Subject: Crewless survey catamaran, 12 a year

We fit out survey systems, each to one client's waters. Our next client, a harbour authority, maps silt in tidal creeks that are too shallow for a crewed launch. We need a crewless, battery-driven survey catamaran for that site, which we can then offer to similar ports. We expect to take 12 boats a year.

At work it may draw 0.6 m at most, and it must pass a footbridge 2.5 m above the water. On the trailer it may be 4.5 m long and 2.0 m wide. The quay crane allows 300 kg. Each lifting point must bear 1,200 N. The water is brackish to salt, the wind reaches 12 m/s and the summer sun is strong. Electronics need IP65 and shade at midday.

A run lasts 4 hours at 3 knots, on 400 W on average at 24 V. The boat must still steer at a crawl. Allow for 230 N of thrust on a propeller and 400 N of drag on the sonar. The sonar has to look out below the hulls at work, and come up above the keels for craning. Operators want a camera view all round, and must be able to stop the drives by hand on board and by radio from shore.

We supply:
- a sub-bottom transducer, 220 mm across, 150 mm high, 12 kg, with four M8 threads on a 120 mm square
- two side-scan arrays, 560 x 64 x 48 mm, 3 kg each, with two M8 bolts 500 mm apart
- two sonar processors, 290 x 150 x 140 mm, 8 kg each
- a positioning antenna (5/8 inch - 11 thread) and a data whip (1 inch - 14)

Our price aim is $60,000 a boat without that equipment. The builder is a small metal and plastics workshop. Tooling may cost $25,000 in all, and two fitters have four weeks for each boat.

---

## What creek, crane and sonar ask

- **Lifting:** at an estimated 250 kg, each of four points carries 250 × 9.81 / 4 = 613 N. The 1,200 N asked is about twice that. But the boat may come to the full 300 kg, and uneven slings can leave it to two points on a diagonal: 300 × 9.81 / 2 = 1,472 N each, and more as the slings lean towards the hook.
- **Energy:** 400 W × 4 h = 1,600 Wh.
- **Sonar:** 400 N of drag acts on a long lever below the deck. This sizes the sonar's mounting.
- **Hull joints:** deck, mast and payload weigh about 124 kg, or 304 N at each of four beam ends. I take 1,000 N on one end for waves.

## Four choices that shape the boat

| Question | Options | Choice and reason |
|---|---|---|
| Hull shells, 24 bottoms and 24 decks a year | hand-laid glass; welded aluminium; formed plastic | Formed plastic. Laminating 48 shells takes too many fitter hours, and aluminium sheet doesn't take the double curve without costly tools |
| Drive and steering | inboard motors, shafts and rudders; fixed pods | Pods. A rudder needs flow over it, and at a crawl there is little |
| Sonar | fixed under the deck; swinging arm; vertical slide | Slide. A fixed head can't rise above the keels, and an arm keeps the arrays level at one depth only |
| Batteries | lithium; sealed lead | Lead. Lithium would save roughly 40 kg, but the 300 kg limit doesn't need it and the price aim is against it |

The hulls stand 1,400 mm apart and are 360 mm wide, so the beam is 1,760 mm. That leaves 1,040 mm of open water for the sonar.

## Hulls from shared plugs

Each hull is 390 mm deep, with a 3.5 mm ASA skin. Both bottoms come off one plug and both decks off another. The decks differ only in one hole for the leak sensor's plug. Bulkheads, frames and battens of 10 mm ASA stiffen the skin, and straps lap the seam by 22 mm on each side. Foam fills both ends behind watertight plates.

Under each beam lug, a stainless channel passes the load to a bulkhead and a deck frame, so that the thin skin doesn't carry the lug's moments.

## One tube size for the frame

Beams, mast and thruster struts are all 38.1 mm round tube, so the clamps share one bore. The beams have a 6.35 mm wall. From the lug's middle to the inner deck clamp, where a locating pin crosses the wall, is 435 mm. Even if the outer clamp carries nothing, 1,000 N × 435 mm / 3,620 mm³ gives 120 MPa there. 6061-T6 yields at about 240 MPa.

Mast legs and braces end in bolted eyes, so the mast comes down for the road.

## Thrusters that replace the rudder

Each pod hangs on a strut through its hull. A 240 mm propeller at 1,300 rpm should give about 220 N with the boat held, for 4.2 N m. The motor is rated at 4.3 N m and peaks at 12 N m, so it drives directly without a reducer. It delivers 4.2 × 136 rad/s = 570 W, and its controller takes 40 A × 24 V = 960 W. One thruster alone turns the boat with 220 N × 0.7 m = 154 N m, even at a standstill.

A 230 N thrust bends the strut at the keel saddle: 230 × 200 mm / 3,315 mm³ = 14 MPa. A 6003 bearing takes the thrust. A brass pin drives the propeller. It bears the motor's 12 N m, and a harder knock shears it before hub or blades break.

## The sonar on its slide

A 38.1 mm square tube runs in two acetal guides, 173 mm apart between centres. Lowered by 400 mm, the transducer's middle is 545 mm below the lower guide. Drag and the forward weight give 400 × 0.545 + 48 = 266 N m, or 56 MPa in the tube. They press on the lower guide with about 2 kN, or 2 MPa.

At the deck, drag and weight give 400 × 0.688 + 48 = 323 N m. Bolts beside the cross rails would hang on the 3 mm deck plate alone: 323 N m / 198 mm / 2 = 820 N on each aft bolt, 10 mm from the rail, is about 140 MPa next to a weld, where 5052 yields at about 65 MPa. So the bolts of the sonar's base go right through two cross rails, 175 mm apart, and a strap under each rail takes their pull to its side walls.

That puts 323 / 0.175 = 1,850 N on each rail, and with the sonar's weight about 2 kN on the fore one. Held at its ends only, this rail bends with 1,000 N × 197 mm = 197 N m beside the base. With the strip of plate above it, that is 47 MPa at its welded top and 67 MPa at its bottom. 6063-T6 yields at about 55 MPa next to a weld and 170 MPa elsewhere. Each inner rail takes half of the 323 N m to the aft beam, and the boxes behind the beam weigh against it: about 13 kg on each rail, 187 mm behind the fore cross rail, leave 162 - 24 = 138 N m. That is again 47 MPa, here at the inner rail's bottom next to the cross rail's weld; without the boxes it would be 55 MPa, the yield there.

A self-locking 1,000 N actuator lifts the sonar. Without drag it needs about 400 N, friction included. Against the full 400 N of drag it may stall, so the boat slows down before raising it.

The arrays ride on a boom ahead of the thrusters and look 20° below the horizontal.

## Camera, antennas and canvas

The camera housing pans 170° each way and the camera tilts 45° each way. By an estimate that is still to be tested, seal and wind ask about 0.15 N m of the pan servo, and the 70 g camera far less of the tilt servo. Both are rated at 0.3 N m.

The whip's tip is the highest point, so the footbridge limits the masthead's height. Two hoops of 25.4 mm tube carry the canvas. I allow 100 N of wind on the aft one, which gives 38 MPa at its sockets.

## Power, stop and leads

Two 12 V, 55 Ah batteries lie in parallel in each hull, and the hulls are in series: 24 V × 110 Ah = 2,640 Wh. The contactor's coil is in series with the stop button and the radio's relay, so either one cuts the drives. Computer and radios stay alive.

Motor and battery hoses end in keyed plugs, so a hull comes off without rewiring. Other leads enter the boxes through glands.

## How the pieces are made

| Pieces | Material | Process, and what it asks |
|---|---|---|
| Hull shells, straps, battery lids | ASA | formed over plugs; wells and lids have 3° of draft |
| Bulkheads, frames, battens | ASA | cut from 10 mm sheet; flat |
| Hull tips | chloroprene | pressed in two-part moulds |
| Beams, legs, braces, straps under the sonar's base | 6061-T6 | sawn square and drilled |
| Clamps, forks, lugs | 6061-T6 | milled from one outline each |
| Deck | 6063-T6 rails, 5052-H32 plate | sawn, cut, welded |
| Boxes | 5052-H32 | cut, rolled, welded; grooved rims |
| Pods; shafts | 6061-T6; stainless 316 | turned |
| Propellers, camera brackets | PA12 | powder printed; no mould for 12 of each hand |
| Camera and stop housings | ASA | filament printed |
| Sonar strut, boom; carrier | 6061-T6; 5052-H32 | sawn; bent; welded together |

Motors, actuator, bearings, seals, batteries, plugs, latches and the electronics, but for one interface board, are bought.

## Putting it together and reaching inside

1. Weld the deck and bolt it to the beams.
2. Fit sonar, tested boxes, hoops, mast and camera.
3. Bond the hulls round their inner skeletons, pour the foam and fit the pods.
4. Slide the hulls onto the beams, bolt them and plug in the hoses.
5. Put in the batteries.

A battery lid lifts 10 mm and slides off outboard under the mast's brace. The outboard battery lifts out first, and the other follows through its place. The charging socket is under the lid, so the well is always open to the air during a charge.

## Check against the brief

| Target | Verdict |
|---|---|
| 4.5 × 2.0 m | Met: 4.00 × 1.76 m |
| 300 kg | To be tested: estimate 250 kg |
| 0.6 m draft | To be tested: estimate 0.51 m at the propeller guards; the lowered sonar is 25 mm higher |
| 2.5 m bridge | Met: about 2.24 m |
| 4 h at 400 W, 24 V | Met at 400 W: 61 % of the batteries' rated energy, or about 71 % of what new lead batteries give over 5 hours; 500 W would take 76 % of the rated energy, or about 89 % of the 5-hour energy |
| 3 knots within 400 W | To be tested, probably missed: with the sonar down I expect about 500 W. May a run draw that much, and do the batteries last 4 hours at it, though lead drained so fast gives less than its rated energy? If not, the sonar needs a fairing that still lets it rise, and a towing test must show that it saves 100 W |
| Steering at a crawl | To be tested |
| 230 N thrust, 400 N drag | To be tested: by the sums, strut, slide, guides and the rails under the sonar's base bear them as steady loads. Fatigue at the rails' welds, at 47 MPa, is still to be worked out, and the rails made thicker if it asks for that |
| 1,200 N per lifting point | To be tested: the skin at the battery well's corners is the weak spot. Loops, skin and corners must be worked out for 4 × 1,472 N, the usual margin in lifting, and for the slings' lean, doubled where they fall short, and proof-loaded before the first lift |
| Sonar below hulls, then above keels | Met: lowered, the transducer's face is 275 mm below the keels; raised, it is 125 mm above them |
| Wind 12 m/s | To be tested: the aft hoop's tube bears its share, but the grip of its sockets and the mast aren't worked out |
| IP65, salt water | To be tested. The pods' zinc anodes can crust over in brackish water, so aluminium ones must replace them; the sonar's bare aluminium, bolted with stainless, has no anode yet and needs one |
| Midday shade | Missed in part: the canvas is narrower than the front box and most of the middle one, and the aft boxes' last 55 mm stand out. The canvas must reach past every box, with an overhang worked out for the midday sun, but stay clear of the mast's legs and braces and the motor hoses, and leave the stop button in sight; the hoops' wind load then rises and has to be worked out again |
| Strong sun | Not shown: ASA resists ultraviolet, but the heat in the sealed boxes must be worked out before release |
| All-round camera view | Missed: the mast legs hide the bearings from 100° to 125° on each side, and the antenna's pole about 10° more to port. A small fixed camera on each side, outboard of leg and pole, must fill these gaps, at the cost of two more leads, two more glands in the front box and one more port on its computer |
| Stop on board and by radio | Met on board; the radio's range is to be tested |
| Supplied equipment | Met where the brief gives threads and bolt patterns, which are used; the processors' fixing holes are assumed, and the client must confirm them |
| 12 a year, price, tooling, labour | Not costed; shared plugs, lead batteries and printed propellers serve them. Parts, tools and hours must be added up against $60,000, $25,000 and two fitters' four weeks before I release the boat |

Two more points stay open. The lamp on the brace is hidden over about 85° astern, so night work needs one at the masthead, which isn't drawn yet. The foam, about 130 litres, can't float the whole boat by itself: I have to work out whether she stays afloat with one compartment holed, and add foam if she doesn't.

The model that follows doesn't yet have the lifting points proved, the canvas enlarged or the side cameras added, and its sonar has no fairing yet. I won't release it for building until the lifting points, the canvas, the side cameras and the anodes are settled, the hoops' sockets, the mast, the rails' fatigue, the heat in the boxes, the buoyancy with one compartment holed and the costs are worked out, and either the 500 W are allowed and the batteries last 4 hours at them, or a fairing is shown to save 100 W.

design.py (build123d, millimetres) builds the pieces and their assembly, and ends with product, the parts list, where each made piece names the folder of its shop programs. Its other words: bodies: what moves as one, the first standing still; joins: how the copies of a body hold; joints: a tree, each at 0 in the pose drawn; stops: copies that meet at the end of a range; cables: drawn only; order: each copy with the way it comes from, and how far; show: about six seconds of the product at work; yearly: how many are made in a year; spec: the ratings, loads, sizes and flows of such a product; drives: what moves each axis; balances: it walks, flies, swims or balances. Part 1 of 5:

FILE: design.py
"""Autonomous survey catamaran: two hulls, two pod thrusters, a deck with sealed boxes, an A-frame mast and a sunshade."""

import math
from bisect import bisect
from functools import cache

from build123d import *


# x runs aft, port is -y, z = 0 is the underside of the propeller guards.
HULL_Y = 700
SEAM_Z = 540  # where deck and bottom of a hull meet
BEAM_Z = 723
FORE_X, AFT_X = -675, 330  # the crossbeams
TUBE_D, TUBE_WALL, BEAM_WALL = 38.1, 3.18, 6.35  # mast and beams
THIN, SHEET, THICK, PLATE, SLAB = 2.28, 3.04, 4.76, 6.35, 9.53  # metal stock
SIDES = (-1, 1)
UP = (Align.CENTER, Align.CENTER, Align.MIN)
DOWN = (Align.CENTER, Align.CENTER, Align.MAX)
FLIP = Rot(180, 0, 0)
CLEAR = {3: 3.4, 4: 4.5, 5: 5.5, 6: 6.6, 8: 9}  # clearance holes
PITCH = {3: 0.5, 4: 0.7, 5: 0.8, 6: 1, 8: 1.25}
FINE = 1.5  # pitch of gland and conduit threads
GLUE = 0.15  # bond line
LEAD_IN = 0.8
AT = {}  # the places of each piece's copies, port before starboard


def frame(origin, z, x=None):
    """A place with its z axis along z and its x axis toward x."""
    z = Vector(z).normalized()
    return Plane(origin, x_dir=Vector(x) - z * z.dot(Vector(x)) if x else None, z_dir=z).location


def heading(place, way=(0, 0, 1)):
    return (place * Pos(*way)).position - place.position


def xyz(point, digits=3):
    return [round(value, digits) for value in point]


def sin(angle):
    return math.sin(math.radians(angle))


def cos(angle):
    return math.cos(math.radians(angle))


def tan(angle):
    return math.tan(math.radians(angle))


def corners(x, y):
    return [(i * x, j * y) for i in SIDES for j in SIDES]


def spaced(first, last, count):
    return [first + (last - first) * k / (count - 1) for k in range(count)]


def between(rows, x):
    """The row at x, on curves that pass through the given rows and never overshoot them."""
    rates = [[(v - u) / (b[0] - a[0]) for u, v in zip(a, b)] for a, b in zip(rows, rows[1:])]
    slopes = [rates[0], *([2 * p * q / (p + q) if p * q > 0 else 0 for p, q in zip(a, b)] for a, b in zip(rates, rates[1:])), rates[-1]]
    k = min(max(bisect([r[0] for r in rows], x) - 1, 0), len(rows) - 2)
    step = rows[k + 1][0] - rows[k][0]
    t = (x - rows[k][0]) / step
    return [(1 + 2 * t) * (1 - t) ** 2 * a + t * (1 - t) ** 2 * step * p + t * t * (3 - 2 * t) * b + t * t * (t - 1) * step * q
            for a, b, p, q in zip(rows[k], rows[k + 1], slopes[k], slopes[k + 1])][1:]


def turned(points):
    """A body turned about z from (radius, z); (radius, z, r) is reached by an arc of radius r."""
    with BuildPart() as body:
        with BuildSketch(Plane.XZ):
            with BuildLine():
                for a, b in zip(points, points[1:] + points[:1]):
                    RadiusArc(a[:2], b[:2], b[2]) if len(b) > 2 else Line(a[:2], b)
            make_face()
        revolve(axis=Axis.Z)
    return body.part


def folded(points, radius, thickness):
    """The section of a folded sheet whose middle line runs through the points; radius is inside."""
    with BuildSketch() as section:
        with BuildLine():
            FilletPolyline(*points, radius=radius + thickness / 2)
            offset(amount=thickness / 2, side=Side.BOTH, kind=Kind.INTERSECTION)
        make_face()
        for end, before in ((points[0], points[1]), (points[-1], points[-2])):
            with Locations(Location(end, math.degrees(math.atan2(end[1] - before[1], end[0] - before[0])))):
                Rectangle(0.6 * thickness, 1.2 * thickness, align=(Align.MIN, Align.CENTER), mode=Mode.SUBTRACT)
    return section.sketch


def sharp_corners(outline):
    """The vertices of a sketch at which its edges don't run into each other."""
    def ways(vertex):
        return [edge % end for edge in outline.edges() for end in (0, 1) if (edge @ end - vertex.center()).length < 0.001]

    return [vertex for vertex in outline.vertices() for a, b in [ways(vertex)] if a.cross(b).length > 0.05]


def drilled(part, holes):
    """The part with holes (place, diameter, depth); each runs down the z axis of its place."""
    with BuildPart() as piece:
        add(part)
        for d, depth in sorted({hole[1:] for hole in holes}):
            with Locations(*[place for place, *size in holes if size == [d, depth]]):
                Cylinder(d / 2, depth, align=DOWN, mode=Mode.SUBTRACT)
    return piece.part


def bore_tool(d, high):
    """What a through bore takes out from z = 0 up, with a lead-in at both ends."""
    return turned([(0, 0), (d / 2 + LEAD_IN, 0), (d / 2, LEAD_IN), (d / 2, high - LEAD_IN), (d / 2 + LEAD_IN, high), (0, high)])


def tube(d, wall, length):
    with BuildPart() as piece:
        with BuildSketch():
            Circle(d / 2)
            Circle(d / 2 - wall, mode=Mode.SUBTRACT)
        extrude(amount=length)
    return piece.part


# ---------------------------------------------------------------- standard parts
CAP_HEAD = {3: (5.5, 2.5), 4: (7, 3), 5: (8.5, 4), 6: (10, 5), 8: (13, 6)}  # head, key
BUTTON_HEAD = {3: (5.7, 1.65, 2), 4: (7.6, 2.2, 2.5), 5: (9.5, 2.75, 3), 6: (10.5, 3.3, 4)}  # head, height, key
LOCK_NUT = {4: (7, 3.2, 5), 5: (8, 4.7, 6.2), 6: (10, 5.2, 7), 8: (13, 6.8, 9.2)}  # flats, thread, height
GLAND = {12: (15, 16.8, 22, 6.5), 16: (19, 21.3, 25, 10)}  # flats, dome, height, bore
CONDUIT_D, HOSE_D, ELBOW_R, ELBOW_FOOT, ELBOW_MOUTH = 32, 31, 42, 9, 14
BREATHER_D, SEAL_RING_T = 12, 1


def screw(d, length, head, key, top):
    with BuildPart() as piece:
        add(turned([(0, -length), (0.38 * d, -length), (d / 2, 0.12 * d - length), *head, (0, top)]))
        with BuildSketch(Plane.XY.offset(top)):
            RegularPolygon(key / 2, 6, major_radius=False)
        extrude(amount=-0.55 * (top or d * 0.7), mode=Mode.SUBTRACT)
    return piece.part


@cache
def make_cap_screw(d, length):
    head, key = CAP_HEAD[d]
    return screw(d, length, [(d / 2, 0), (head / 2, 0), (head / 2, 0.9 * d), (head / 2 - 0.1 * d, d)], key, d)


@cache
def make_button_screw(d, length):
    head, high, key = BUTTON_HEAD[d]
    return screw(d, length, [(d / 2, 0), (head / 2, 0), (head / 2, 0.15 * high), (0.65 * key, high, -0.6 * head)], key, high)


def make_sunk_screw(d, length):
    return screw(d, length, [(d / 2, -0.62 * d), (1.12 * d, 0)], 0.6 * d, 0)


def make_tapping_screw(d, length):
    with BuildPart() as piece:
        add(turned([(0, -length), (0.4, -length), (d / 2, 0.8 * d - length), (d / 2, 0), (0.95 * d, 0), (0.95 * d, 0.48 * d), (0.62 * d, 0.83 * d), (0, 0.83 * d)]))
        with Locations(Pos(0, 0, 0.83 * d), Pos(0, 0, 0.83 * d) * Rot(0, 0, 90)):
            Box(d, 0.8, 1.9, align=DOWN, mode=Mode.SUBTRACT)
    return piece.part


def hexagon(flats, high, bore=0):
    with BuildPart() as piece:
        with BuildSketch():
            RegularPolygon(flats / 2, 6, major_radius=False)
            if bore:
                Circle(bore / 2, mode=Mode.SUBTRACT)
        extrude(amount=high)
    return piece.part


@cache
def make_lock_nut(d):
    flats, thread, high = LOCK_NUT[d]
    with BuildPart() as nut:
        add(hexagon(flats, thread, d))
        add(turned([(d / 2, thread), (0.47 * flats, thread), (0.4 * flats, high), (d / 2, high)]))
    return nut.part


def make_rod(d, length):
    return turned([(0, -length), (0.4 * d, -length), (d / 2, 0.1 * d - length), (d / 2, -0.1 * d), (0.4 * d, 0), (0, 0)])


def make_spring_pin(d, length):
    bore = 0.3 * d
    return turned([(bore, -length), (0.43 * d, -length), (d / 2, 0.2 * d - length), (d / 2, 0), (bore, 0)])


def make_insert(d, length):
    return turned([(d / 2, -length), (d / 2 + 0.5, -length), (d / 2 + 0.5, 0), (d / 2, 0)])


def make_clinch_nut():
    return turned([(3, -0.9), (4.35, -0.9), (4.35, 0), (5.5, 0), (5.5, 4), (3, 4)])


def make_blind_rivet(d, grip):
    return turned([(0, -grip - d), (0.54 * d, -grip - d), (0.72 * d, -grip - 0.4 * d), (d / 2, -grip), (d / 2, 0), (1.05 * d, 0), (1.05 * d, 0.15 * d), (0.3 * d, 0.42 * d), (0, 0.3 * d)])


def make_o_ring(bore, cord):
    with BuildPart() as ring:
        Torus((bore + cord) / 2, cord / 2)
    return ring.part


@cache
def make_gland(d):
    flats, dome, high, bore = GLAND[d]
    with BuildPart() as gland:
        add(hexagon(flats, 3.5, bore))
        add(turned([(bore / 2, -8), (d / 2, -8), (d / 2, 0), (0.47 * d, 0), (0.47 * d, 5.5), (dome / 2, 5.5), (dome / 2, high - 5), (0.47 * d, high), (bore / 2, high)]))
    return gland.part


def make_breather():
    with BuildPart() as breather:
        add(hexagon(17, 6))
        add(turned([(3, 0), (3, -10), (BREATHER_D / 2, -10), (BREATHER_D / 2, 0)]))
    return breather.part


MOTOR_SHELL, BATTERY_SHELL = CONDUIT_D, 40  # panel threads of the round power connectors
SHELL_IN, SHELL_FACE, SHELL_STEP, PLUG_BACK = 14, 16, 4, 36  # behind and before the panel; the coupling thread is a step larger


@cache
def make_socket(d):
    """A panel socket with a key in its mouth; the motor's passes through the strut's trunk."""
    with BuildPart() as socket:
        add(turned([(0, -SHELL_IN), (d / 2, -SHELL_IN), (d / 2, 0), (d / 2 + 2.75, 0), (d / 2 + 2.75, 4), ((d + SHELL_STEP) / 2, 4), ((d + SHELL_STEP) / 2, SHELL_FACE),
                    (d / 2 - 2, SHELL_FACE), (d / 2 - 3, SHELL_FACE - 1), (d / 2 - 3, 6), (0, 6)]))
        with Locations((d / 2 - 3, 0, 6)):
            Box(3, 3, 8, align=UP)
    return socket.part


def coupling(d):
    """A plug's screw ring and its keyed nose."""
    with BuildPart() as ring:
        add(turned([(0, 7), (d / 2 - 3.2, 7), (d / 2 - 3.2, SHELL_FACE), ((d + SHELL_STEP) / 2, SHELL_FACE), ((d + SHELL_STEP) / 2, 6), (d / 2 + 6, 6), (d / 2 + 6, 24), (d / 2 + 4, 26), (0, 26)]))
        with Locations((d / 2 - 3, 0, 7)):
            Box(3.6, 3.6, SHELL_FACE - 7, align=UP, mode=Mode.SUBTRACT)
    return ring.part


def hose_mouth(first, floor, last):
    return turned([(0, first), (18.5, first), (18.5, last), (HOSE_D / 2 + 0.2, last), (HOSE_D / 2 + 0.2, floor), (0, floor)])


def make_plug(d):
    with BuildPart() as plug:
        add(coupling(d))
        add(hose_mouth(26, PLUG_BACK, PLUG_BACK + ELBOW_MOUTH))
    return plug.part


def make_angle_plug(d):
    with BuildPart() as plug:
        add(coupling(d))
        with Locations((0, 0, 26)):
            Cylinder(20, ELBOW_FOOT + ELBOW_R - 4, align=UP)
        with Locations(frame((0, 0, ELBOW_FOOT + ELBOW_R), (1, 0, 0))):
            add(hose_mouth(0, ELBOW_R + 2, ELBOW_R + ELBOW_MOUTH))
    return plug.part


def make_conduit_elbow():
    with BuildPart() as elbow:
        add(hexagon(38, ELBOW_FOOT, 24))
        add(turned([(12, -14), (CONDUIT_D / 2, -14), (CONDUIT_D / 2, 0), (12, 0)]))
        with BuildSketch(Plane.XY.offset(ELBOW_FOOT)):
            Circle(17)
            Circle(12, mode=Mode.SUBTRACT)
        revolve(axis=Axis((ELBOW_R, 0, ELBOW_FOOT), (0, 1, 0)), revolution_arc=90)
        with Locations(frame((ELBOW_R, 0, ELBOW_FOOT + ELBOW_R), (1, 0, 0))):
            add(turned([(12, 0), (18.5, 0), (18.5, ELBOW_MOUTH), (HOSE_D / 2 + 0.2, ELBOW_MOUTH), (HOSE_D / 2 + 0.2, 2), (12, 2)]))
    return elbow.part


# ---------------------------------------------------------------- hulls (origin: amidships, on the seam)
HULLS = [Pos(0, side * HULL_Y, SEAM_Z) for side in SIDES]
# x, half width, height of the deck, depth of the keel
HULL_ROWS = [(-1680, 100, 66, 120), (-1385, 137, 106, 172), (-1020, 167, 139, 218), (-675, 180, 150, 240), (-130, 180, 150, 240),
             (330, 172, 148, 225), (890, 138, 130, 165), (1330, 100, 108, 102), (1770, 54, 68, 42)]
BOW_X, STERN_X = HULL_ROWS[0][0], HULL_ROWS[-1][0]
# from the hull's end: half width, height, depth, and the rise of the widest line
BOW_TIP = [(0, *HULL_ROWS[0][1:], 0), (130, 74, 54, 84, -16), (250, 39, 34, 40, -32), (305, 16, 14, 15, -38), (320, 6, 5, 5, -40)]
STERN_TIP = [(0, *HULL_ROWS[-1][1:], 0), (120, 37, 40, 27, 19), (215, 14, 13, 11, 37), (232, 6, 5, 5, 40)]
TIP_WALL, TIP_SPIGOT = 9, 20
SKIN = 3.5
TRIM = GLUE / 2  # taken off a shell's edge for the bond line
BOARD = 10  # bulkheads, battens and ribs
DRAFT, BLEND = 3, 8  # the blend runs round the foot of well, coaming and flats
RIM_Z = 208  # top of the battery well and of the hatch coaming
WELL_X, WELL_L, WELL_W, WELL_R = -431, 288, 320, 16  # at the rim
LID_OVER, LID_SKIRT, LID_GASKET, LID_SQUEEZE = 9, 9, 12, 4.3  # the skirt clears the rim before the lid meets the mast's brace
LID_TOP = RIM_Z + LID_GASKET - LID_SQUEEZE + SKIN
LID_PANEL_INSET = 12  # from the rim's outside
GASKET_OVER_X, GASKET_OVER_Y = 5, 2  # past the rim, which it covers wherever the lid is latched: out to the skirt, and to the keepers' rivets
LATCH_X, LATCH_Z, LATCH_RIVETS, KEEPER_RIVETS, RIVET_D = 90, 183, [(-38, 0), (-48, 0)], [(24, -5), (24, 5)], 3.2
HATCH_X, HATCH_D, HATCH_BORE, HATCH_PCD, HATCH_FLANGE, COVER_T = 75, 204, 150, 174, 4, 9
PAD_Z, PAD_R, PAD_DRAFT = 153, 18, 32  # flats under the fittings
STRUT_X = 420
BEAM_PADS = [(FORE_X, 142, 100), (382, 246, 110)]  # middle, length, width
BULKHEAD_OFF = 82  # ahead of each beam
BULKHEAD_XS = [beam - BULKHEAD_OFF - BOARD for beam in (FORE_X, AFT_X)]
ARCH_OFFS, ARCH_W, ARCH_RISE = (BULKHEAD_OFF, 186), 45, 64  # a deck frame behind each beam: how far, the width of its feet, the height of its opening
ARCH_XS = [beam + off for beam, off in zip((FORE_X, AFT_X), ARCH_OFFS)]
BACKING_W, BACKING_DROP, BACKING_R, WING_W, WING_H = 72, 75, 18, 160, 40  # a channel under each lug, whose legs widen into wings
WING_YS, WING_DOWN, WING_WASHER = (-66, -22, 22, 66), BACKING_DROP - WING_H / 2, (18, 5.8, 1.6)
WING_Z = PAD_Z - SKIN - WING_DOWN
WING_HOLES = [(Pos(y, WING_Z, BOARD), 7, BOARD) for y in WING_YS]  # coarse, so that the channel can be set to height
PORT_D, PORT_Z, DRAIN_D, DRAIN_UP = 112, -10, 12, 22  # inspection port and drain in each bulkhead
BATTEN_W, STRAP_LAP, STRAP_END = 21, 22, TIP_SPIGOT + 2  # a strap laps each shell along the seam, and battens stiffen it
# each block of foam is poured in three lifts between a watertight end plate and a dam, with the hull stood on end;
# the plate has one hole for the funnel and one for the air, and both stay open until the foam has cured
WALL_XS = {"Bow end plate": BOW_X + STRAP_END, "Bow dam": -1000, "Stern dam": 830, "Stern end plate": 1550}
FOAM_SPANS = [(WALL_XS["Bow end plate"] + BOARD, WALL_XS["Bow dam"]), (WALL_XS["Stern dam"] + BOARD, WALL_XS["Stern end plate"])]
POUR_D, POUR_ZS, END_FIT = 32, (-10, 34), 0.05
POUR_HOLES = [(Pos(0, z, BOARD), POUR_D, BOARD) for z in POUR_ZS]
AFT_SENSOR, SENSOR_GLAND = (32, -185), (Pos(70, -90) * FLIP, 12, BOARD)  # the stern compartment's leak sensor, and the way for its lead
LOOP_SEATS = [(-1542, 88, 8), (1668, 80, -5.6)]  # x, height and slope of the flats under the lifting loops
LOOP_D, LOOP_R, LOOP_LEG, LOOP_PAD, LOOP_FOOT, LOOP_TAP = 20, 55, 18, (170, 52), (146, 28), 16
LUG_R, LUG_W, LUG_FOOT, LUG_FOOT_T, LUG_BORE = 32, 60, 108, 12, 38.3
LUG_SCREWS = corners(45, 18)
STRUT_SCREWS = [(39, 0), (59, 0)]
SKIN_HOLE = 11  # these screws pass the skin with room for a ring of sealant
TRUNK_D, TRUNK_WALL, TRUNK_HOLE = 48.3, 3.7, 48.5  # 1 1/2 inch schedule 40 pipe, clear of the strut
SADDLE, SADDLE_TOP, SADDLE_SEAT, SADDLE_MOUTH = (140, 130, 20), -168, 22, 43  # the strut's lower bearing, bonded on the keel; depths count from its top
SADDLE_SOCKET, SADDLE_BORE, KEEL_HOLE = TRUNK_HOLE + 2 * GLUE, 38.6, 42
TRUNK_L = PAD_Z - SADDLE_TOP + SADDLE_SEAT
# Two batteries of BCI group 22NF lie side by side in each well. The outboard one lifts out past the mast's brace; the other slides into its place and follows
BATTERY, TRAY_Z, TRAY_L, TRAY_LIP, RIB_X, ROD_L = (229, 138, 211), -95, 270, 25, 121, 240
BATTERY_Y, BATTERY_Z = BATTERY[1] / 2 + 0.5, TRAY_Z + SHEET
BATTERY_TOP = BATTERY_Z + BATTERY[2]
TRAY_SCREWS = corners(RIB_X, 110)
HORN_Y, HORN_W = 60, 40  # the ribs rise through the tray, and chock the batteries fore and aft
POLE_X, POLE_D, POLE_BOSS = 88, 16, 8  # minus forward, plus aft
GRIP_L, GRIP_H = 100, 28
POLE_THREADS = [(Pos(side * POLE_X, 0, BATTERY[2] + POLE_BOSS), 6, 14) for side in SIDES]
FUSE_BAR, FUSE_OFF, FUSE_H = 3, 30, 11  # the fuse on each plus pole
HOLD_W, CHARGE_D, CHARGE_H, CHARGE_FLANGE, CHARGE_SCREWS = 50, 40, 46, 5, [(-28, 0), (28, 0)]  # the bar that holds them down carries the charge socket
CHARGE_THREADS = [(Pos(x, y, PLATE), 4, PLATE) for x, y in CHARGE_SCREWS]
PLUG_X, PLUG_Z, PLUG_D, PLUG_L = 20, 150, 16, 46  # the leak sensor's plug, on the inboard side of each well


def on_hulls(*places):
    return [hull * place for hull in HULLS for place in places]


def inside(x, inset=SKIN):
    return [size - inset for size in between(HULL_ROWS, x)]


def arch(x, half, high, mid=0):
    """Half an ellipse across the hull, from side to side."""
    poles = [(half, 0), (half, high), (0, high), (-half, high), (-half, 0)]
    return [Edge.make_bezier(*[(x, y, mid + z) for y, z in poles[k:k + 3]], weights=[1, math.sqrt(0.5), 1]) for k in (0, 2)]


def oval(x, half, high, deep, mid=0):
    return Wire(arch(x, half, high, mid) + arch(x, -half, -deep, mid))


@cache
def hull_half(way, inset=0, skirt=10):
    """The solid under the deck (way 1) or over the keel (way -1), inset from the outside; it runs past both ends, and past the seam by skirt."""
    sections = []
    for x in spaced(BOW_X - 30, STERN_X + 30, 40):
        half, high, deep = inside(x, inset)
        foot = half + skirt * tan(DRAFT)
        base = [(x, -half, 0), (x, -foot, -way * skirt), (x, foot, -way * skirt), (x, half, 0)]
        sections.append(Wire([*arch(x, half, high if way > 0 else -deep), *(Edge.make_line(a, b) for a, b in zip(base, base[1:]))]))
    return Solid.make_loft(sections)


def drafted(length, width, radius, depth, draft, edge=0):
    """A block that widens downward from z = 0, with round corners and, if asked, a round top edge."""
    with BuildPart() as block:
        for z, more in ((0, 0), (-depth, depth * tan(draft))):
            with BuildSketch(Plane.XY.offset(z)):
                RectangleRounded(length + 2 * more, width + 2 * more, radius + more)
        loft(ruled=True)
        if edge:
            fillet(block.edges().group_by(Axis.Z)[-1], edge)
    return block.part


def well_wall(side, x, z):
    """A place on a side wall of the battery well: z points out of it, x up it."""
    return frame((WELL_X + x, side * (WELL_W / 2 + (RIM_Z - z) * tan(DRAFT)), z), (0, side * cos(DRAFT), sin(DRAFT)), (0, 0, 1))


LOOPS = [Location((x, 0, z), (0, -slope, 0)) for x, z, slope in LOOP_SEATS]
LATCHES = [well_wall(side, x, LATCH_Z) for side in SIDES for x in (-LATCH_X, LATCH_X)]
KEEPER_OFF = LID_OVER * cos(DRAFT)
LID = Pos(WELL_X, 0, RIM_Z - LID_SKIRT)
DECK_HOLES = ([(Pos(beam + x, y, PAD_Z + 1), SKIN_HOLE, 7) for beam in (FORE_X, AFT_X) for x, y in LUG_SCREWS]
              + [(Pos(STRUT_X + x, y, PAD_Z + 1), SKIN_HOLE, 7) for x, y in STRUT_SCREWS] + [(Pos(STRUT_X, 0, PAD_Z + 1), TRUNK_HOLE, 7)]
              + [(loop * Pos(side * LOOP_R, 0, 1), CLEAR[8], 7) for loop in LOOPS for side in SIDES]
              + [(latch * Pos(x, y, 1), RIVET_D + 0.1, 7) for latch in LATCHES for x, y in LATCH_RIVETS])
PLUGS = [well_wall(-side, PLUG_X, PLUG_Z) for side in SIDES]
PLUG_HOLES = [(plug * Pos(0, 0, 1), PLUG_D + 0.5, 7) for plug in PLUGS]
KEEL_HOLES = [(Pos(STRUT_X, 0, -between(HULL_ROWS, STRUT_X)[2] - 4) * FLIP, KEEL_HOLE, 16)]
LID_HOLES = [(LID.inverse() * latch * Pos(x, y, KEEPER_OFF + 1), RIVET_D + 0.1, 7) for latch in LATCHES for x, y in KEEPER_RIVETS]


@cache
def deck_form(inset, skirt=10):
    """The deck with its well, coaming and flats; well and coaming rise past the rim."""
    rise, coaming = 20, 140
    less, pad_less = inset + rise * tan(DRAFT), inset * tan(45 - PAD_DRAFT / 2)
    with BuildPart() as deck:
        add(hull_half(1, inset, skirt))
        with Locations((WELL_X, 0, RIM_Z + rise)):
            add(drafted(WELL_L - 2 * less, WELL_W - 2 * less, WELL_R - less, RIM_Z, DRAFT))
        fillet(deck.edges(Select.NEW), BLEND + inset)
        with Locations((HATCH_X, 0, RIM_Z + rise)):
            Cone(HATCH_D / 2 - less + coaming * tan(DRAFT), HATCH_D / 2 - less, coaming, align=DOWN)
        fillet(deck.edges(Select.NEW), BLEND + inset)
        for place, length, width in [(Pos(x, 0, PAD_Z), *size) for x, *size in BEAM_PADS] + [(loop, *LOOP_PAD) for loop in LOOPS]:
            with Locations(place * Pos(0, 0, -inset)):
                add(drafted(length - 2 * pad_less, width - 2 * pad_less, 22 - pad_less, 24, PAD_DRAFT, PAD_R - inset))
            fillet(deck.edges(Select.NEW), BLEND + inset)
    return deck.part


@cache
def deck_shell():
    with BuildPart() as deck:
        add(deck_form(0))
        add(deck_form(SKIN, 20), mode=Mode.SUBTRACT)
        with Locations((BOW_X, 0, TRIM)):
            Box(STERN_X - BOW_X, 2 * WELL_W, RIM_Z - 2 * TRIM, align=(Align.MIN, Align.CENTER, Align.MIN), mode=Mode.INTERSECT)
    return drilled(deck.part, DECK_HOLES)


def make_port_hull_deck():
    return drilled(deck_shell(), PLUG_HOLES[:1])


def make_starboard_hull_deck():
    return drilled(deck_shell(), PLUG_HOLES[1:])


def make_hull_bottom():
    with BuildPart() as bottom:
        add(hull_half(-1))
        add(hull_half(-1, SKIN, 20), mode=Mode.SUBTRACT)
        with Locations((BOW_X, 0, -TRIM)):
            Box(STERN_X - BOW_X, 2 * WELL_W, 300, align=(Align.MIN, Align.CENTER, Align.MAX), mode=Mode.INTERSECT)
    return drilled(bottom.part, KEEL_HOLES)


def tip_outside(rows):
    """A tip along +x from the hull's end, with the spigot that goes into the hull."""
    stub = [oval(x, *[size - SKIN - less for size in rows[0][1:4]]) for x, less in ((-TIP_SPIGOT, 0.8), (0, 0.3))]
    with BuildPart() as tip:
        add(Solid.make_loft([oval(x, *between(rows, x)) for x in spaced(0, rows[-1][0], 12)]))
        add(Solid.make_loft(stub, ruled=True))
    return tip.part


def tip_room(rows, past=0):
    """The hollow of a tip, open through its spigot."""
    def section(x):
        *sizes, mid = between(rows, max(x, 0))
        return oval(x, *[size - TIP_WALL - 0.03 * min(x, 0) for size in sizes], mid)

    with BuildPart() as room:
        add(Solid.make_loft([section(x) for x in spaced(0, rows[-1][0] - 20, 12)]))
        add(Solid.make_loft([section(-TIP_SPIGOT - past), section(0)], ruled=True))
    return room.part


def make_tip(rows):
    with BuildPart() as tip:
        add(tip_outside(rows))
        add(tip_room(rows, 1), mode=Mode.SUBTRACT)
    return tip.part


def make_bow_tip():
    return make_tip(BOW_TIP)


def make_stern_tip():
    return make_tip(STERN_TIP)


def hull_room(inset, first=BOW_X - 30, last=STERN_X + 30, count=40):
    return Solid.make_loft([oval(x, *inside(x, inset)) for x in spaced(first, last, count)])


STRAP_IN = 2 * SKIN + GLUE  # from the hull's outside to a strap's inner face


@cache
def seam_strap():
    with BuildPart() as strap:
        add(hull_room(SKIN + GLUE))
        add(hull_room(STRAP_IN), mode=Mode.SUBTRACT)
        with Locations((BOW_X + STRAP_END, BOARD)):
            Box(STERN_X - BOW_X - 2 * STRAP_END, WELL_W, 2 * STRAP_LAP, align=(Align.MIN, Align.MIN, Align.CENTER), mode=Mode.INTERSECT)
    return strap.part


def make_starboard_seam_strap():
    return seam_strap()


def make_port_seam_strap():
    with BuildPart() as strap:
        add(seam_strap().mirror(Plane.XZ))
    return strap.part


def section_sketch(x, inset=SKIN):
    """The inside of the hull, less the bond line, for a plate from x to x + BOARD."""
    half, high, deep = (min(pair) - GLUE for pair in zip(inside(x, inset), inside(x + BOARD, inset)))
    with BuildSketch() as section:
        with BuildLine():
            EllipticalCenterArc((0, 0), half, high, start_angle=0, arc_size=180)
            EllipticalCenterArc((0, 0), half, deep, start_angle=180, arc_size=180)
        make_face()
    return section.sketch


def drain_z(x):
    return DRAIN_UP - inside(x)[2]


def notched(outline, between_straps):
    """A plate across the hull, notched for the seam straps."""
    with BuildPart() as plate:
        with BuildSketch():
            add(outline)
            Rectangle(2 * WELL_W, 2 * (STRAP_LAP + 2 * GLUE), mode=Mode.SUBTRACT)
            add(between_straps)
        extrude(amount=BOARD)
    return plate.part


def cross_wall(x):
    return notched(section_sketch(x), section_sketch(x, STRAP_IN))


def bulkhead(x):
    return drilled(cross_wall(x), [(Pos(0, PORT_Z, BOARD), PORT_D + 0.4, BOARD), (Pos(0, drain_z(x), BOARD), DRAIN_D, BOARD), *WING_HOLES])


def make_fore_bulkhead():
    return bulkhead(BULKHEAD_XS[0])


def make_aft_bulkhead():
    return drilled(bulkhead(BULKHEAD_XS[1]), [SENSOR_GLAND])


def deck_frame(x):
    """An arch that stands on the battens and is bonded to the deck from seam to seam."""
    with BuildPart() as plate:
        add(cross_wall(x))
        with BuildSketch():
            Ellipse(inside(x)[0] - ARCH_W, ARCH_RISE)
            with Locations((0, BOARD / 2 + GLUE)):
                Rectangle(2 * WELL_W, WELL_W, align=(Align.CENTER, Align.MAX))
        extrude(amount=BOARD, mode=Mode.SUBTRACT)
    return drilled(plate.part, WING_HOLES)


def make_fore_deck_frame():
    return deck_frame(ARCH_XS[0])


def make_aft_deck_frame():
    return deck_frame(ARCH_XS[1])


def end_plate(x):
    """Fitted close at its narrow face, where the hull tapers; a fillet of adhesive seals the other."""
    outlines = [across(x).inverse() * section(hull_room(inset + END_FIT), Plane.YZ.offset(x)) for inset in (SKIN, STRAP_IN)]
    return drilled(notched(*outlines), POUR_HOLES)


def make_bow_end_plate():
    return end_plate(WALL_XS["Bow end plate"])


def make_stern_end_plate():
    return end_plate(WALL_XS["Stern end plate"] + BOARD)


def make_bow_dam():
    return cross_wall(WALL_XS["Bow dam"])


def make_stern_dam():
    return cross_wall(WALL_XS["Stern dam"])


def make_inspection_port():
    with BuildPart() as port:
        add(turned([(0, 2), (PORT_D / 2 - 4, 2), (PORT_D / 2 - 4, -16), (PORT_D / 2, -16), (PORT_D / 2, 0), (70, 0), (70, 3), (66, 6), (0, 6)]))
        with Locations((0, 0, 6)):
            Box(70, 8, 8, align=UP)  # grip of the screw-in lid
    return port.part


def make_drain_plug():
    with BuildPart() as plug:
        add(turned([(0, -BOARD), (DRAIN_D / 2, -BOARD), (DRAIN_D / 2, 0), (8.5, 0), (8.5, 3), (0, 3)]))
        with Locations((0, 0, 3)):
            add(hexagon(13, 6))
    return plug.part


def make_foam_plug():
    r, head = POUR_D / 2, 4
    with BuildPart() as plug:
        add(turned([(0, -BOARD), (r - 1, -BOARD), (r, 1 - BOARD), (r, 0), (r + 2.5, 0), (r + 2.5, head - 1), (r + 1.5, head), (0, head)]))
        with Locations((0, 0, head - 8)):
            add(hexagon(10, 8), mode=Mode.SUBTRACT)
    return plug.part


def seam_strip(first, last, inset):
    """The plan of the hull's inside where a batten lies, inset from the skin."""
    edge = []
    for x in spaced(first, last, max(round((last - first) / 60), 4)):
        half, high, deep = inside(x)
        edge.append((x, half * math.sqrt(1 - (BOARD / 2 / min(high, deep)) ** 2) - inset))
    with BuildSketch() as plan:
        with BuildLine():
            Spline(*edge)
            Spline(*[(x, -y) for x, y in edge])
            for x, y in (edge[0], edge[-1]):
                Line((x, y), (x, -y))
        make_face()
    return plan.sketch


# first and last x of each batten, and its windows; the battens lie behind the seam straps where no foam does
BOW_BATTEN = (WALL_XS["Bow dam"] + BOARD, BULKHEAD_XS[0], [(-960, -730)])
MID_BATTEN = (BULKHEAD_XS[0] + BOARD, BULKHEAD_XS[1], [(-770, -250), (-210, 280)])
STERN_BATTEN = (BULKHEAD_XS[1] + BOARD, WALL_XS["Stern dam"], [(240, 800)])


def batten(first, last, windows):
    with BuildPart() as plate:
        with BuildSketch():
            add(seam_strip(first, last, STRAP_IN - SKIN + GLUE))
            for a, b in windows:
                add(seam_strip(a, b, BATTEN_W), mode=Mode.SUBTRACT)
        extrude(amount=BOARD)
    return plate.part


def make_bow_batten():
    return batten(*BOW_BATTEN)


def make_mid_batten():
    return batten(*MID_BATTEN)


def make_stern_batten():
    return batten(*STERN_BATTEN)


def foam(span):
    first, last = span
    with BuildPart() as straps:
        with Locations((sum(span) / 2, 0)):
            Box(last - first + 20, 2 * WELL_W, 2 * STRAP_LAP + 1)
        add(hull_room(STRAP_IN + 0.3, first - 20, last + 20, 24), mode=Mode.SUBTRACT)
    with BuildPart() as block:
        add(hull_room(SKIN + 0.2, first, last, 24))
        add(straps.part, mode=Mode.SUBTRACT)
    return block.part


def make_bow_foam():
    with BuildPart() as block:
        add(foam(FOAM_SPANS[0]))
        with Locations(LOOPS[0]):
            Box(*LOOP_PAD, 40, mode=Mode.SUBTRACT)
    return block.part


def make_stern_foam():
    return foam(FOAM_SPANS[1])


FORE_BACKING, AFT_BACKING = zip(ARCH_OFFS, (LUG_SCREWS, LUG_SCREWS + [(STRUT_X - AFT_X + x, y) for x, y in STRUT_SCREWS]))


def backing_threads(reach, screws):
    return ([(Pos(x, y), 8, SLAB) for x, y in screws]
            + [(frame((x, y, -WING_DOWN), (x, 0, 0)), 6, SLAB) for x in (-BULKHEAD_OFF, reach) for y in WING_YS])


def backing_plate(reach, screws):
    """A channel under a beam's flat, bonded and bolted between bulkhead and deck frame, so that the lug's moments pass the skin by; z = 0 is its top."""
    legs = (SLAB / 2 - BULKHEAD_OFF, reach - SLAB / 2)
    with BuildPart() as channel:
        with BuildSketch(Plane.XZ):
            add(folded([(legs[0], -BACKING_DROP), (legs[0], -SLAB / 2), (legs[1], -SLAB / 2), (legs[1], -BACKING_DROP)], BACKING_R, SLAB))
        extrude(amount=BACKING_W / 2, both=True)
        with BuildSketch(*[Plane.YZ.offset(x) for x in legs]):
            with Locations((0, -WING_DOWN)):
                RectangleRounded(WING_W, WING_H, 8)
        extrude(amount=SLAB / 2, both=True)
    return drilled(channel.part, backing_threads(reach, screws))


def make_fore_backing_plate():
    return backing_plate(*FORE_BACKING)


def make_aft_backing_plate():
    return drilled(backing_plate(*AFT_BACKING), [(Pos(STRUT_X - AFT_X, 0), TRUNK_HOLE + 1.5, SLAB)])


def make_strut_trunk():
    return tube(TRUNK_D, TRUNK_WALL, TRUNK_L)


def saddle_outline():
    with BuildSketch() as outline:
        with Locations((STRUT_X, 0)):
            RectangleRounded(*SADDLE)
    return outline.sketch


def make_keel_saddle():
    """A solid block, since the sea stands in its bore: it seats and seals the trunk, guides the strut, and spreads a knock on the pod over the keel."""
    seat, bore, mouth = SADDLE_SOCKET / 2, SADDLE_BORE / 2, KEEL_HOLE / 2
    with BuildPart() as saddle:
        with BuildSketch(Plane.XY.offset(SADDLE_TOP)):
            add(saddle_outline())
        extrude(amount=-80)
        add(hull_room(SKIN + GLUE, STRUT_X - SADDLE[0], STRUT_X + SADDLE[0], 12), mode=Mode.INTERSECT)
        with Locations((STRUT_X, 0, SADDLE_TOP)):
            add(turned([(0, 0), (seat + LEAD_IN, 0), (seat, -LEAD_IN), (seat, -SADDLE_SEAT), (bore, -SADDLE_SEAT), (bore, LEAD_IN - SADDLE_MOUTH), (bore + LEAD_IN, -SADDLE_MOUTH),
                        (mouth, -SADDLE_MOUTH), (mouth, -80), (0, -80)]), mode=Mode.SUBTRACT)
    return saddle.part


LOOP_HOLES = [(Pos(side * LOOP_R, 0) * FLIP, 8, LOOP_TAP) for side in SIDES]


def make_lifting_loop():
    with BuildPart() as loop:
        with BuildLine(Plane.XZ) as path:
            Line((-LOOP_R, 0), (-LOOP_R, LOOP_LEG))
            CenterArc((0, LOOP_LEG), LOOP_R, 180, -180)
            Line((LOOP_R, LOOP_LEG), (LOOP_R, 0))
        with BuildSketch(Plane.XY):
            with Locations((-LOOP_R, 0)):
                Circle(LOOP_D / 2)
        sweep(path=path.line)
    return drilled(loop.part, LOOP_HOLES)


def make_loop_plate():
    """One lies under the loop and one under the skin."""
    with BuildPart() as plate:
        with BuildSketch():
            SlotOverall(*LOOP_FOOT)
            with GridLocations(2 * LOOP_R, 0, 2, 1):
                Circle(CLEAR[8] / 2, mode=Mode.SUBTRACT)
        extrude(amount=THICK)
    return plate.part


LUG_H = BEAM_Z - SEAM_Z - PAD_Z
LUG_HOLES = ([(frame((x, LUG_FOOT_T - LUG_H, LUG_W / 2 + y), (0, 1, 0)), CLEAR[8], LUG_FOOT_T) for x, y in LUG_SCREWS]
             + [(frame((-LUG_R, 0, LUG_W / 2), (-1, 0, 0)), 8.2, 2 * LUG_R)])


def lug_outline():
    with BuildSketch() as outline:
        Circle(LUG_R)
        split(bisect_by=Plane.XZ, keep=Keep.BOTTOM)
        Rectangle(2 * LUG_R, LUG_H, align=(Align.CENTER, Align.MAX))
        with Locations((0, -LUG_H)):
            Rectangle(LUG_FOOT, LUG_FOOT_T, align=(Align.CENTER, Align.MIN))
        fillet([v for v in outline.vertices() if abs(abs(v.X) - LUG_R) < 0.01 and v.Y < -1], 6)
    return outline.sketch


def make_beam_lug():
    with BuildPart() as lug:
        extrude(lug_outline(), LUG_W)
        add(bore_tool(LUG_BORE, LUG_W), mode=Mode.SUBTRACT)
    return drilled(lug.part, LUG_HOLES)


RIB_HOLES = [(frame((y, TRAY_Z, BOARD / 2), (0, 1, 0)), 3.4, 20) for _, y in TRAY_SCREWS[:2]]


def make_battery_rib():
    with BuildPart() as rib:
        with BuildSketch() as outline:
            add(section_sketch(WELL_X))
            with Locations((0, TRAY_Z)):
                Rectangle(2 * WELL_W, WELL_W, align=(Align.CENTER, Align.MIN), mode=Mode.SUBTRACT)
                Rectangle(16, 24, mode=Mode.SUBTRACT)  # room for the rod's nut
                with GridLocations(2 * HORN_Y, 0, 2, 1):
                    RectangleRounded(HORN_W, 2 * TRAY_LIP, 6)
            with Locations((0, -inside(WELL_X)[2])):
                Circle(20, mode=Mode.SUBTRACT)  # limber hole
            fillet(sharp_corners(outline), 2)
        extrude(amount=BOARD)
    return drilled(rib.part, RIB_HOLES)


def make_battery_tray():
    half = BATTERY_Y + BATTERY[1] / 2 + 3.2 + SHEET / 2
    with BuildPart() as tray:
        with BuildSketch(Plane.YZ):
            add(folded([(-half, TRAY_LIP), (-half, SHEET / 2), (half, SHEET / 2), (half, TRAY_LIP)], SHEET, SHEET))
        extrude(amount=TRAY_L / 2, both=True)
        with BuildSketch():
            with Locations(*corners(RIB_X, HORN_Y)):
                RectangleRounded(BOARD + 2, HORN_W + 8, 2)
        extrude(amount=SHEET, mode=Mode.SUBTRACT)
        with Locations(*TRAY_SCREWS):
            Hole(2.4)
        with GridLocations(2 * RIB_X, 0, 2, 1):
            Hole(4.35)
    return tray.part


def make_battery_bar():
    with BuildPart() as bar:
        with BuildSketch():
            SlotOverall(TRAY_L, HOLD_W)
            with GridLocations(2 * RIB_X, 0, 2, 1):
                Circle(CLEAR[6] / 2, mode=Mode.SUBTRACT)
        extrude(amount=PLATE)
    return drilled(bar.part, CHARGE_THREADS)


def make_battery():
    with BuildPart() as battery:
        Box(*BATTERY, align=UP)
        fillet(battery.edges().filter_by(Axis.Z), 6)
        with Locations(*[(side * POLE_X, 0, BATTERY[2]) for side in SIDES]):
            Cylinder(POLE_D / 2, POLE_BOSS, align=UP)
        with BuildSketch(Plane.XZ):
            with Locations((0, BATTERY[2])):
                RectangleRounded(GRIP_L + 16, 2 * GRIP_H + 16, 20)
                RectangleRounded(GRIP_L, 2 * GRIP_H, 12, mode=Mode.SUBTRACT)
        extrude(amount=8, both=True)
    return drilled(battery.part, POLE_THREADS)


def make_terminal_fuse():
    with BuildPart() as fuse:
        with BuildSketch():
            SlotCenterPoint((0, -FUSE_OFF / 2), (0, 0), 22)
            Circle(CLEAR[6] / 2, mode=Mode.SUBTRACT)
        extrude(amount=FUSE_BAR)
        with Locations((0, -FUSE_OFF, FUSE_BAR)):
            Box(22, 22, FUSE_H, align=UP)
            add(hexagon(13, FUSE_H + 8))
    return fuse.part


def make_charge_socket():
    """Stands upright under the lid: the charger's plug rises past the rim, so the batteries can only be charged with their well open to the air."""
    r = CHARGE_D / 2
    with BuildPart() as socket:
        with BuildSketch():
            SlotOverall(2 * CHARGE_SCREWS[1][0] + 16, CHARGE_D + 4)
            with Locations(*CHARGE_SCREWS):
                Circle(CLEAR[4] / 2, mode=Mode.SUBTRACT)
        extrude(amount=CHARGE_FLANGE)
        add(turned([(0, 0), (r, 0), (r, CHARGE_H - 15), (r + 1, CHARGE_H - 15), (r + 1, CHARGE_H - 2), (r - 1, CHARGE_H), (0, CHARGE_H)]))  # with its cap
    return socket.part


def make_leak_sensor():
    with BuildPart() as sensor:
        Box(24, 30, 12, align=UP)
        with Locations((-7, -15, 6), (7, -15, 6)):
            Cylinder(1.5, 24, rotation=(90, 0, 0))
    return sensor.part


def lid_form(inset, skirt):
    high = LID_TOP - inset
    over = LID_OVER - inset - (high - RIM_Z) * tan(DRAFT)
    with BuildPart() as form:
        with Locations((0, 0, high - RIM_Z + LID_SKIRT)):
            add(drafted(WELL_L + 2 * over, WELL_W + 2 * over, WELL_R + over, high - RIM_Z + LID_SKIRT + skirt, DRAFT, 7 - inset))
    return form.part


def make_battery_lid():
    with BuildPart() as lid:
        add(lid_form(0, 0))
        add(lid_form(SKIN, 5), mode=Mode.SUBTRACT)
    return drilled(lid.part, LID_HOLES)


def make_lid_panel():
    """Bonded under the lid, so that the edges without latches press on the gasket too."""
    with BuildPart() as panel:
        with BuildSketch():
            RectangleRounded(WELL_L - 2 * LID_PANEL_INSET, WELL_W - 2 * LID_PANEL_INSET, WELL_R - LID_PANEL_INSET)
        extrude(amount=BOARD)
    return panel.part


def make_lid_gasket():
    """Soft closed-cell EPDM, ASTM D1056 2A1."""
    with BuildPart() as gasket:
        with BuildSketch():
            RectangleRounded(WELL_L + 2 * GASKET_OVER_X, WELL_W + 2 * GASKET_OVER_Y, WELL_R + GASKET_OVER_Y)
            RectangleRounded(WELL_L - 20, WELL_W - 20, WELL_R - 10, mode=Mode.SUBTRACT)
        extrude(amount=LID_GASKET)
    return gasket.part


def make_latch():
    with BuildPart() as lever:
        with BuildSketch(Plane.XZ):
            Polygon((6, 0), (6, 9), (4, 11), (-26, 11), (-32, 13), (-32, 11), (-26, 8), (-10, 1), (-54, 1), (-54, 0), align=None)
        extrude(amount=6.5, both=True)
        with Locations(*LATCH_RIVETS):
            Hole(RIVET_D / 2 + 0.05)
        with BuildLine() as bail:
            FilletPolyline((-6, -6, 6), (-6, -9.5, 6), (18, -9.5, KEEPER_OFF + 2.5), (18, 9.5, KEEPER_OFF + 2.5), (-6, 9.5, 6), (-6, 6, 6), radius=2)
        with BuildSketch(Plane((-6, -6, 6), z_dir=(0, -1, 0))):
            Circle(1)
        sweep(path=bail.line)
    return lever.part


def make_latch_keeper():
    with BuildPart() as keeper:
        with Locations((25, 0)):
            Box(10, 19, 1, align=UP)
        with BuildSketch(Plane.XZ):
            Polygon((16, 0), (21, 0), (21, 1), (17, 1), (17, 4), (19.5, 4), (19.5, 5), (16, 5), align=None)
        extrude(amount=5, both=True)
        with Locations(*KEEPER_RIVETS):
            Hole(RIVET_D / 2 + 0.05)
    return keeper.part


def make_sensor_plug():
    return turned([(0, -7), (PLUG_D / 2, -7), (PLUG_D / 2, 0), (15, 0), (15, 4), (13, 4), (13, 7), (17, 7), (17, 27), (11, 30), (7, PLUG_L), (0, PLUG_L)])


RING_R = HATCH_D / 2 - SKIN - 0.2
HATCH_RING_OUT = [(RING_R - 1, -14), (RING_R, -13), (RING_R, 0), (HATCH_D / 2, 0), (HATCH_D / 2, HATCH_FLANGE)]
HATCH_RING_IN = [(HATCH_BORE / 2 + 1, HATCH_FLANGE), (HATCH_BORE / 2, HATCH_FLANGE - 2), (HATCH_BORE / 2, -14)]
HATCH_SCREWS = [(HATCH_PCD / 2 * cos(a), HATCH_PCD / 2 * sin(a)) for a in range(0, 360, 60)]
HATCH_RING_HOLES = [(Pos(x, y, HATCH_FLANGE), 5, 14) for x, y in HATCH_SCREWS]
CORD, GROOVE_W, GROOVE_DEEP = 3, 4, 2.4  # O-rings and their grooves, from the bore
COVER_R, COVER_GROOVE = HATCH_BORE / 2 - 0.15, -10
COVER_OUT = [(COVER_R - 1, -14), (COVER_R, -13), (COVER_R, 0), (HATCH_D / 2 - 2, 0), (HATCH_D / 2 - 2, COVER_T - 2), (HATCH_D / 2 - 4, COVER_T)]
COVER_HOLES = [(Pos(x, y, COVER_T), CLEAR[5], COVER_T) for x, y in HATCH_SCREWS]
COVER_THREADS = [(Pos(0, 0, COVER_T), CONDUIT_D, COVER_T + 14), (Pos(50, 0, COVER_T), BREATHER_D, COVER_T + 14)]  # elbow, and a breather that evens the bay's pressure


def groove(root, first, width, mouth):
    return turned([(root, first), (mouth, first), (mouth, first + width), (root, first + width)])


def make_hatch_ring():
    return drilled(turned(HATCH_RING_OUT + HATCH_RING_IN), HATCH_RING_HOLES)


def make_hatch_cover():
    with BuildPart() as cover:
        add(turned([(0, -14), *COVER_OUT, (0, COVER_T)]))
        add(groove(HATCH_BORE / 2 - GROOVE_DEEP, COVER_GROOVE, GROOVE_W, HATCH_BORE / 2), mode=Mode.SUBTRACT)
    return drilled(cover.part, COVER_HOLES + COVER_THREADS)


def across(x, z=0):
    """A place across the hull: z points aft, y up."""
    return frame((x, 0, z), (1, 0, 0), (0, 1, 0))


COVER = Pos(HATCH_X, 0, RIM_Z + HATCH_FLANGE)
# the load is taken from one diagonal of a pair's poles, and the charge given to the other, so that both batteries work alike
CHARGE_MINUS, MINUS, PLUS, CHARGE_PLUS = (Location((WELL_X + x, y, BATTERY_TOP + POLE_BOSS), 180 * (y > 0)) for x, y in corners(POLE_X, BATTERY_Y))
CHARGE_SEAT = Pos(WELL_X, 0, BATTERY_TOP + PLATE)
LOOP_SEALS = [loop * Pos(side * LOOP_R, 0, -SKIN - THICK) * FLIP for loop in LOOPS for side in SIDES]
WING_SEATS = [frame((x, y, WING_Z), (way, 0, 0)) for fore, aft in zip(BULKHEAD_XS, ARCH_XS) for x, way in ((fore, -1), (aft + BOARD, 1)) for y in WING_YS]
LUGS = [frame((beam, LUG_W / 2, BEAM_Z - SEAM_Z), (0, -1, 0), (1, 0, 0)) for beam in (FORE_X, AFT_X)]
AT.update({
    "Hull bottom": HULLS, "Port hull deck": HULLS[:1], "Starboard hull deck": HULLS[1:], "Bow foam": HULLS, "Stern foam": HULLS,
    "Bow tip": on_hulls(Pos(BOW_X, 0) * Rot(0, 0, 180)), "Stern tip": on_hulls(Pos(STERN_X, 0)),
    "Fore bulkhead": on_hulls(across(BULKHEAD_XS[0])), "Aft bulkhead": on_hulls(across(BULKHEAD_XS[1])),
    "Inspection port": on_hulls(across(BULKHEAD_XS[0] + BOARD, PORT_Z), across(BULKHEAD_XS[1], PORT_Z) * FLIP),
    "Drain plug": on_hulls(across(BULKHEAD_XS[0] + BOARD, drain_z(BULKHEAD_XS[0])), across(BULKHEAD_XS[1], drain_z(BULKHEAD_XS[1])) * FLIP),
    "Foam plug": on_hulls(*[across(WALL_XS["Bow end plate"], z) * FLIP for z in POUR_ZS], *[across(WALL_XS["Stern end plate"] + BOARD, z) for z in POUR_ZS]),
    **{name: on_hulls(across(x)) for name, x in WALL_XS.items()}, "Port seam strap": HULLS, "Starboard seam strap": HULLS, "Keel saddle": HULLS,
    "Bulkhead gland": on_hulls(across(BULKHEAD_XS[1]) * SENSOR_GLAND[0]),
    **{name: on_hulls(Pos(0, 0, -BOARD / 2)) for name in ("Bow batten", "Mid batten", "Stern batten")},

    "Fore backing plate": on_hulls(Pos(FORE_X, 0, PAD_Z - SKIN)), "Aft backing plate": on_hulls(Pos(AFT_X, 0, PAD_Z - SKIN)),
    "Fore deck frame": on_hulls(across(ARCH_XS[0])), "Aft deck frame": on_hulls(across(ARCH_XS[1])),
    "Backing washer": on_hulls(*WING_SEATS), "Backing screw": on_hulls(*[seat * Pos(0, 0, WING_WASHER[2]) for seat in WING_SEATS]),
    "Strut trunk": on_hulls(Pos(STRUT_X, 0, PAD_Z - TRUNK_L)),
    "Lifting loop": on_hulls(*[loop * Pos(0, 0, THICK) for loop in LOOPS]),
    "Loop plate": on_hulls(*[loop * Pos(0, 0, z) for z in (0, -SKIN - THICK) for loop in LOOPS]),
    "Loop seal": on_hulls(*LOOP_SEALS), "Loop screw": on_hulls(*[seal * Pos(0, 0, SEAL_RING_T) for seal in LOOP_SEALS]),
    "Beam lug": on_hulls(*LUGS),
    "Lug screw": on_hulls(*[Pos(beam + x, y, PAD_Z + LUG_FOOT_T) for beam in (FORE_X, AFT_X) for x, y in LUG_SCREWS]),
    "Beam bolt": on_hulls(*[lug * LUG_HOLES[-1][0] for lug in LUGS]),
    "Beam nut": on_hulls(*[lug * LUG_HOLES[-1][0] * Pos(0, 0, -2 * LUG_R) * FLIP for lug in LUGS]),
    "Battery rib": on_hulls(*[across(WELL_X + side * RIB_X - BOARD / 2) for side in SIDES]),
    "Battery tray": on_hulls(Pos(WELL_X, 0, TRAY_Z)),
    "Tray screw": on_hulls(*[Pos(WELL_X + x, y, BATTERY_Z) for x, y in TRAY_SCREWS]),
    "Tray nut": on_hulls(*[Pos(WELL_X + side * RIB_X, 0, TRAY_Z) * FLIP for side in SIDES]),
    "Battery rod": on_hulls(*[Pos(WELL_X + side * RIB_X, 0, TRAY_Z - 8 + ROD_L) for side in SIDES]),
    "Battery": on_hulls(*[Pos(WELL_X, side * BATTERY_Y, BATTERY_Z) for side in SIDES]), "Battery bar": on_hulls(Pos(WELL_X, 0, BATTERY_TOP)),
    "Battery nut": on_hulls(*[CHARGE_SEAT * Pos(side * RIB_X, 0) for side in SIDES]),
    "Battery fuse": on_hulls(PLUS), "Charge fuse": on_hulls(CHARGE_PLUS),
    "Terminal screw": on_hulls(MINUS, CHARGE_MINUS, *[pole * Pos(0, 0, FUSE_BAR) for pole in (PLUS, CHARGE_PLUS)]),
    "Charge socket": on_hulls(CHARGE_SEAT), "Charge socket screw": on_hulls(*[CHARGE_SEAT * Pos(x, y, CHARGE_FLANGE) for x, y in CHARGE_SCREWS]),
    "Leak sensor": on_hulls(across(WELL_X + RIB_X + BOARD / 2, -182), across(BULKHEAD_XS[1] + BOARD) * Pos(*AFT_SENSOR)),
    "Sensor plug": [hull * plug for hull, plug in zip(HULLS, PLUGS)],
    "Sensor plug nut": [hull * plug * Pos(0, 0, -SKIN) * FLIP for hull, plug in zip(HULLS, PLUGS)],
    "Battery lid": on_hulls(LID), "Lid panel": on_hulls(Pos(WELL_X, 0, LID_TOP - SKIN - GLUE - BOARD)), "Lid gasket": on_hulls(Pos(WELL_X, 0, RIM_Z - LID_SQUEEZE)),
    "Latch": on_hulls(*LATCHES),
    "Latch keeper": on_hulls(*[latch * Pos(0, 0, KEEPER_OFF) for latch in LATCHES]),
    "Latch rivet": on_hulls(*[latch * Pos(x, y, 1) for latch in LATCHES for x, y in LATCH_RIVETS]),
    "Keeper rivet": on_hulls(*[latch * Pos(x, y, KEEPER_OFF + 1) for latch in LATCHES for x, y in KEEPER_RIVETS]),
    "Hatch ring": on_hulls(Pos(HATCH_X, 0, RIM_Z)), "Hatch cover": on_hulls(COVER),
    "Hatch O-ring": on_hulls(COVER * Pos(0, 0, COVER_GROOVE + GROOVE_W / 2)),
    "Hatch screw": on_hulls(*[COVER * Pos(x, y, COVER_T) for x, y in HATCH_SCREWS]),
    "Hatch breather": on_hulls(COVER * COVER_THREADS[1][0]),
    "Hatch elbow": [hull * COVER * Pos(0, 0, COVER_T) * Rot(0, 0, -90 * side) for hull, side in zip(HULLS, SIDES)],
})


# ---------------------------------------------------------------- thrusters (origin: under the strut; z aft, y up)
FRAMELESS_MOTOR_OD = 115  # stator's outer diameter
FRAMELESS_MOTOR_STACK = 25  # length of the lamination stack
FRAMELESS_MOTOR_LEN = 38.0  # stator's length over both end windings
FRAMELESS_MOTOR_GAP_D = 87  # stator's inner diameter
FRAMELESS_MOTOR_GAP = 0.6  # air gap between rotor and stator
FRAMELESS_MOTOR_BORE = 72  # rotor's bore
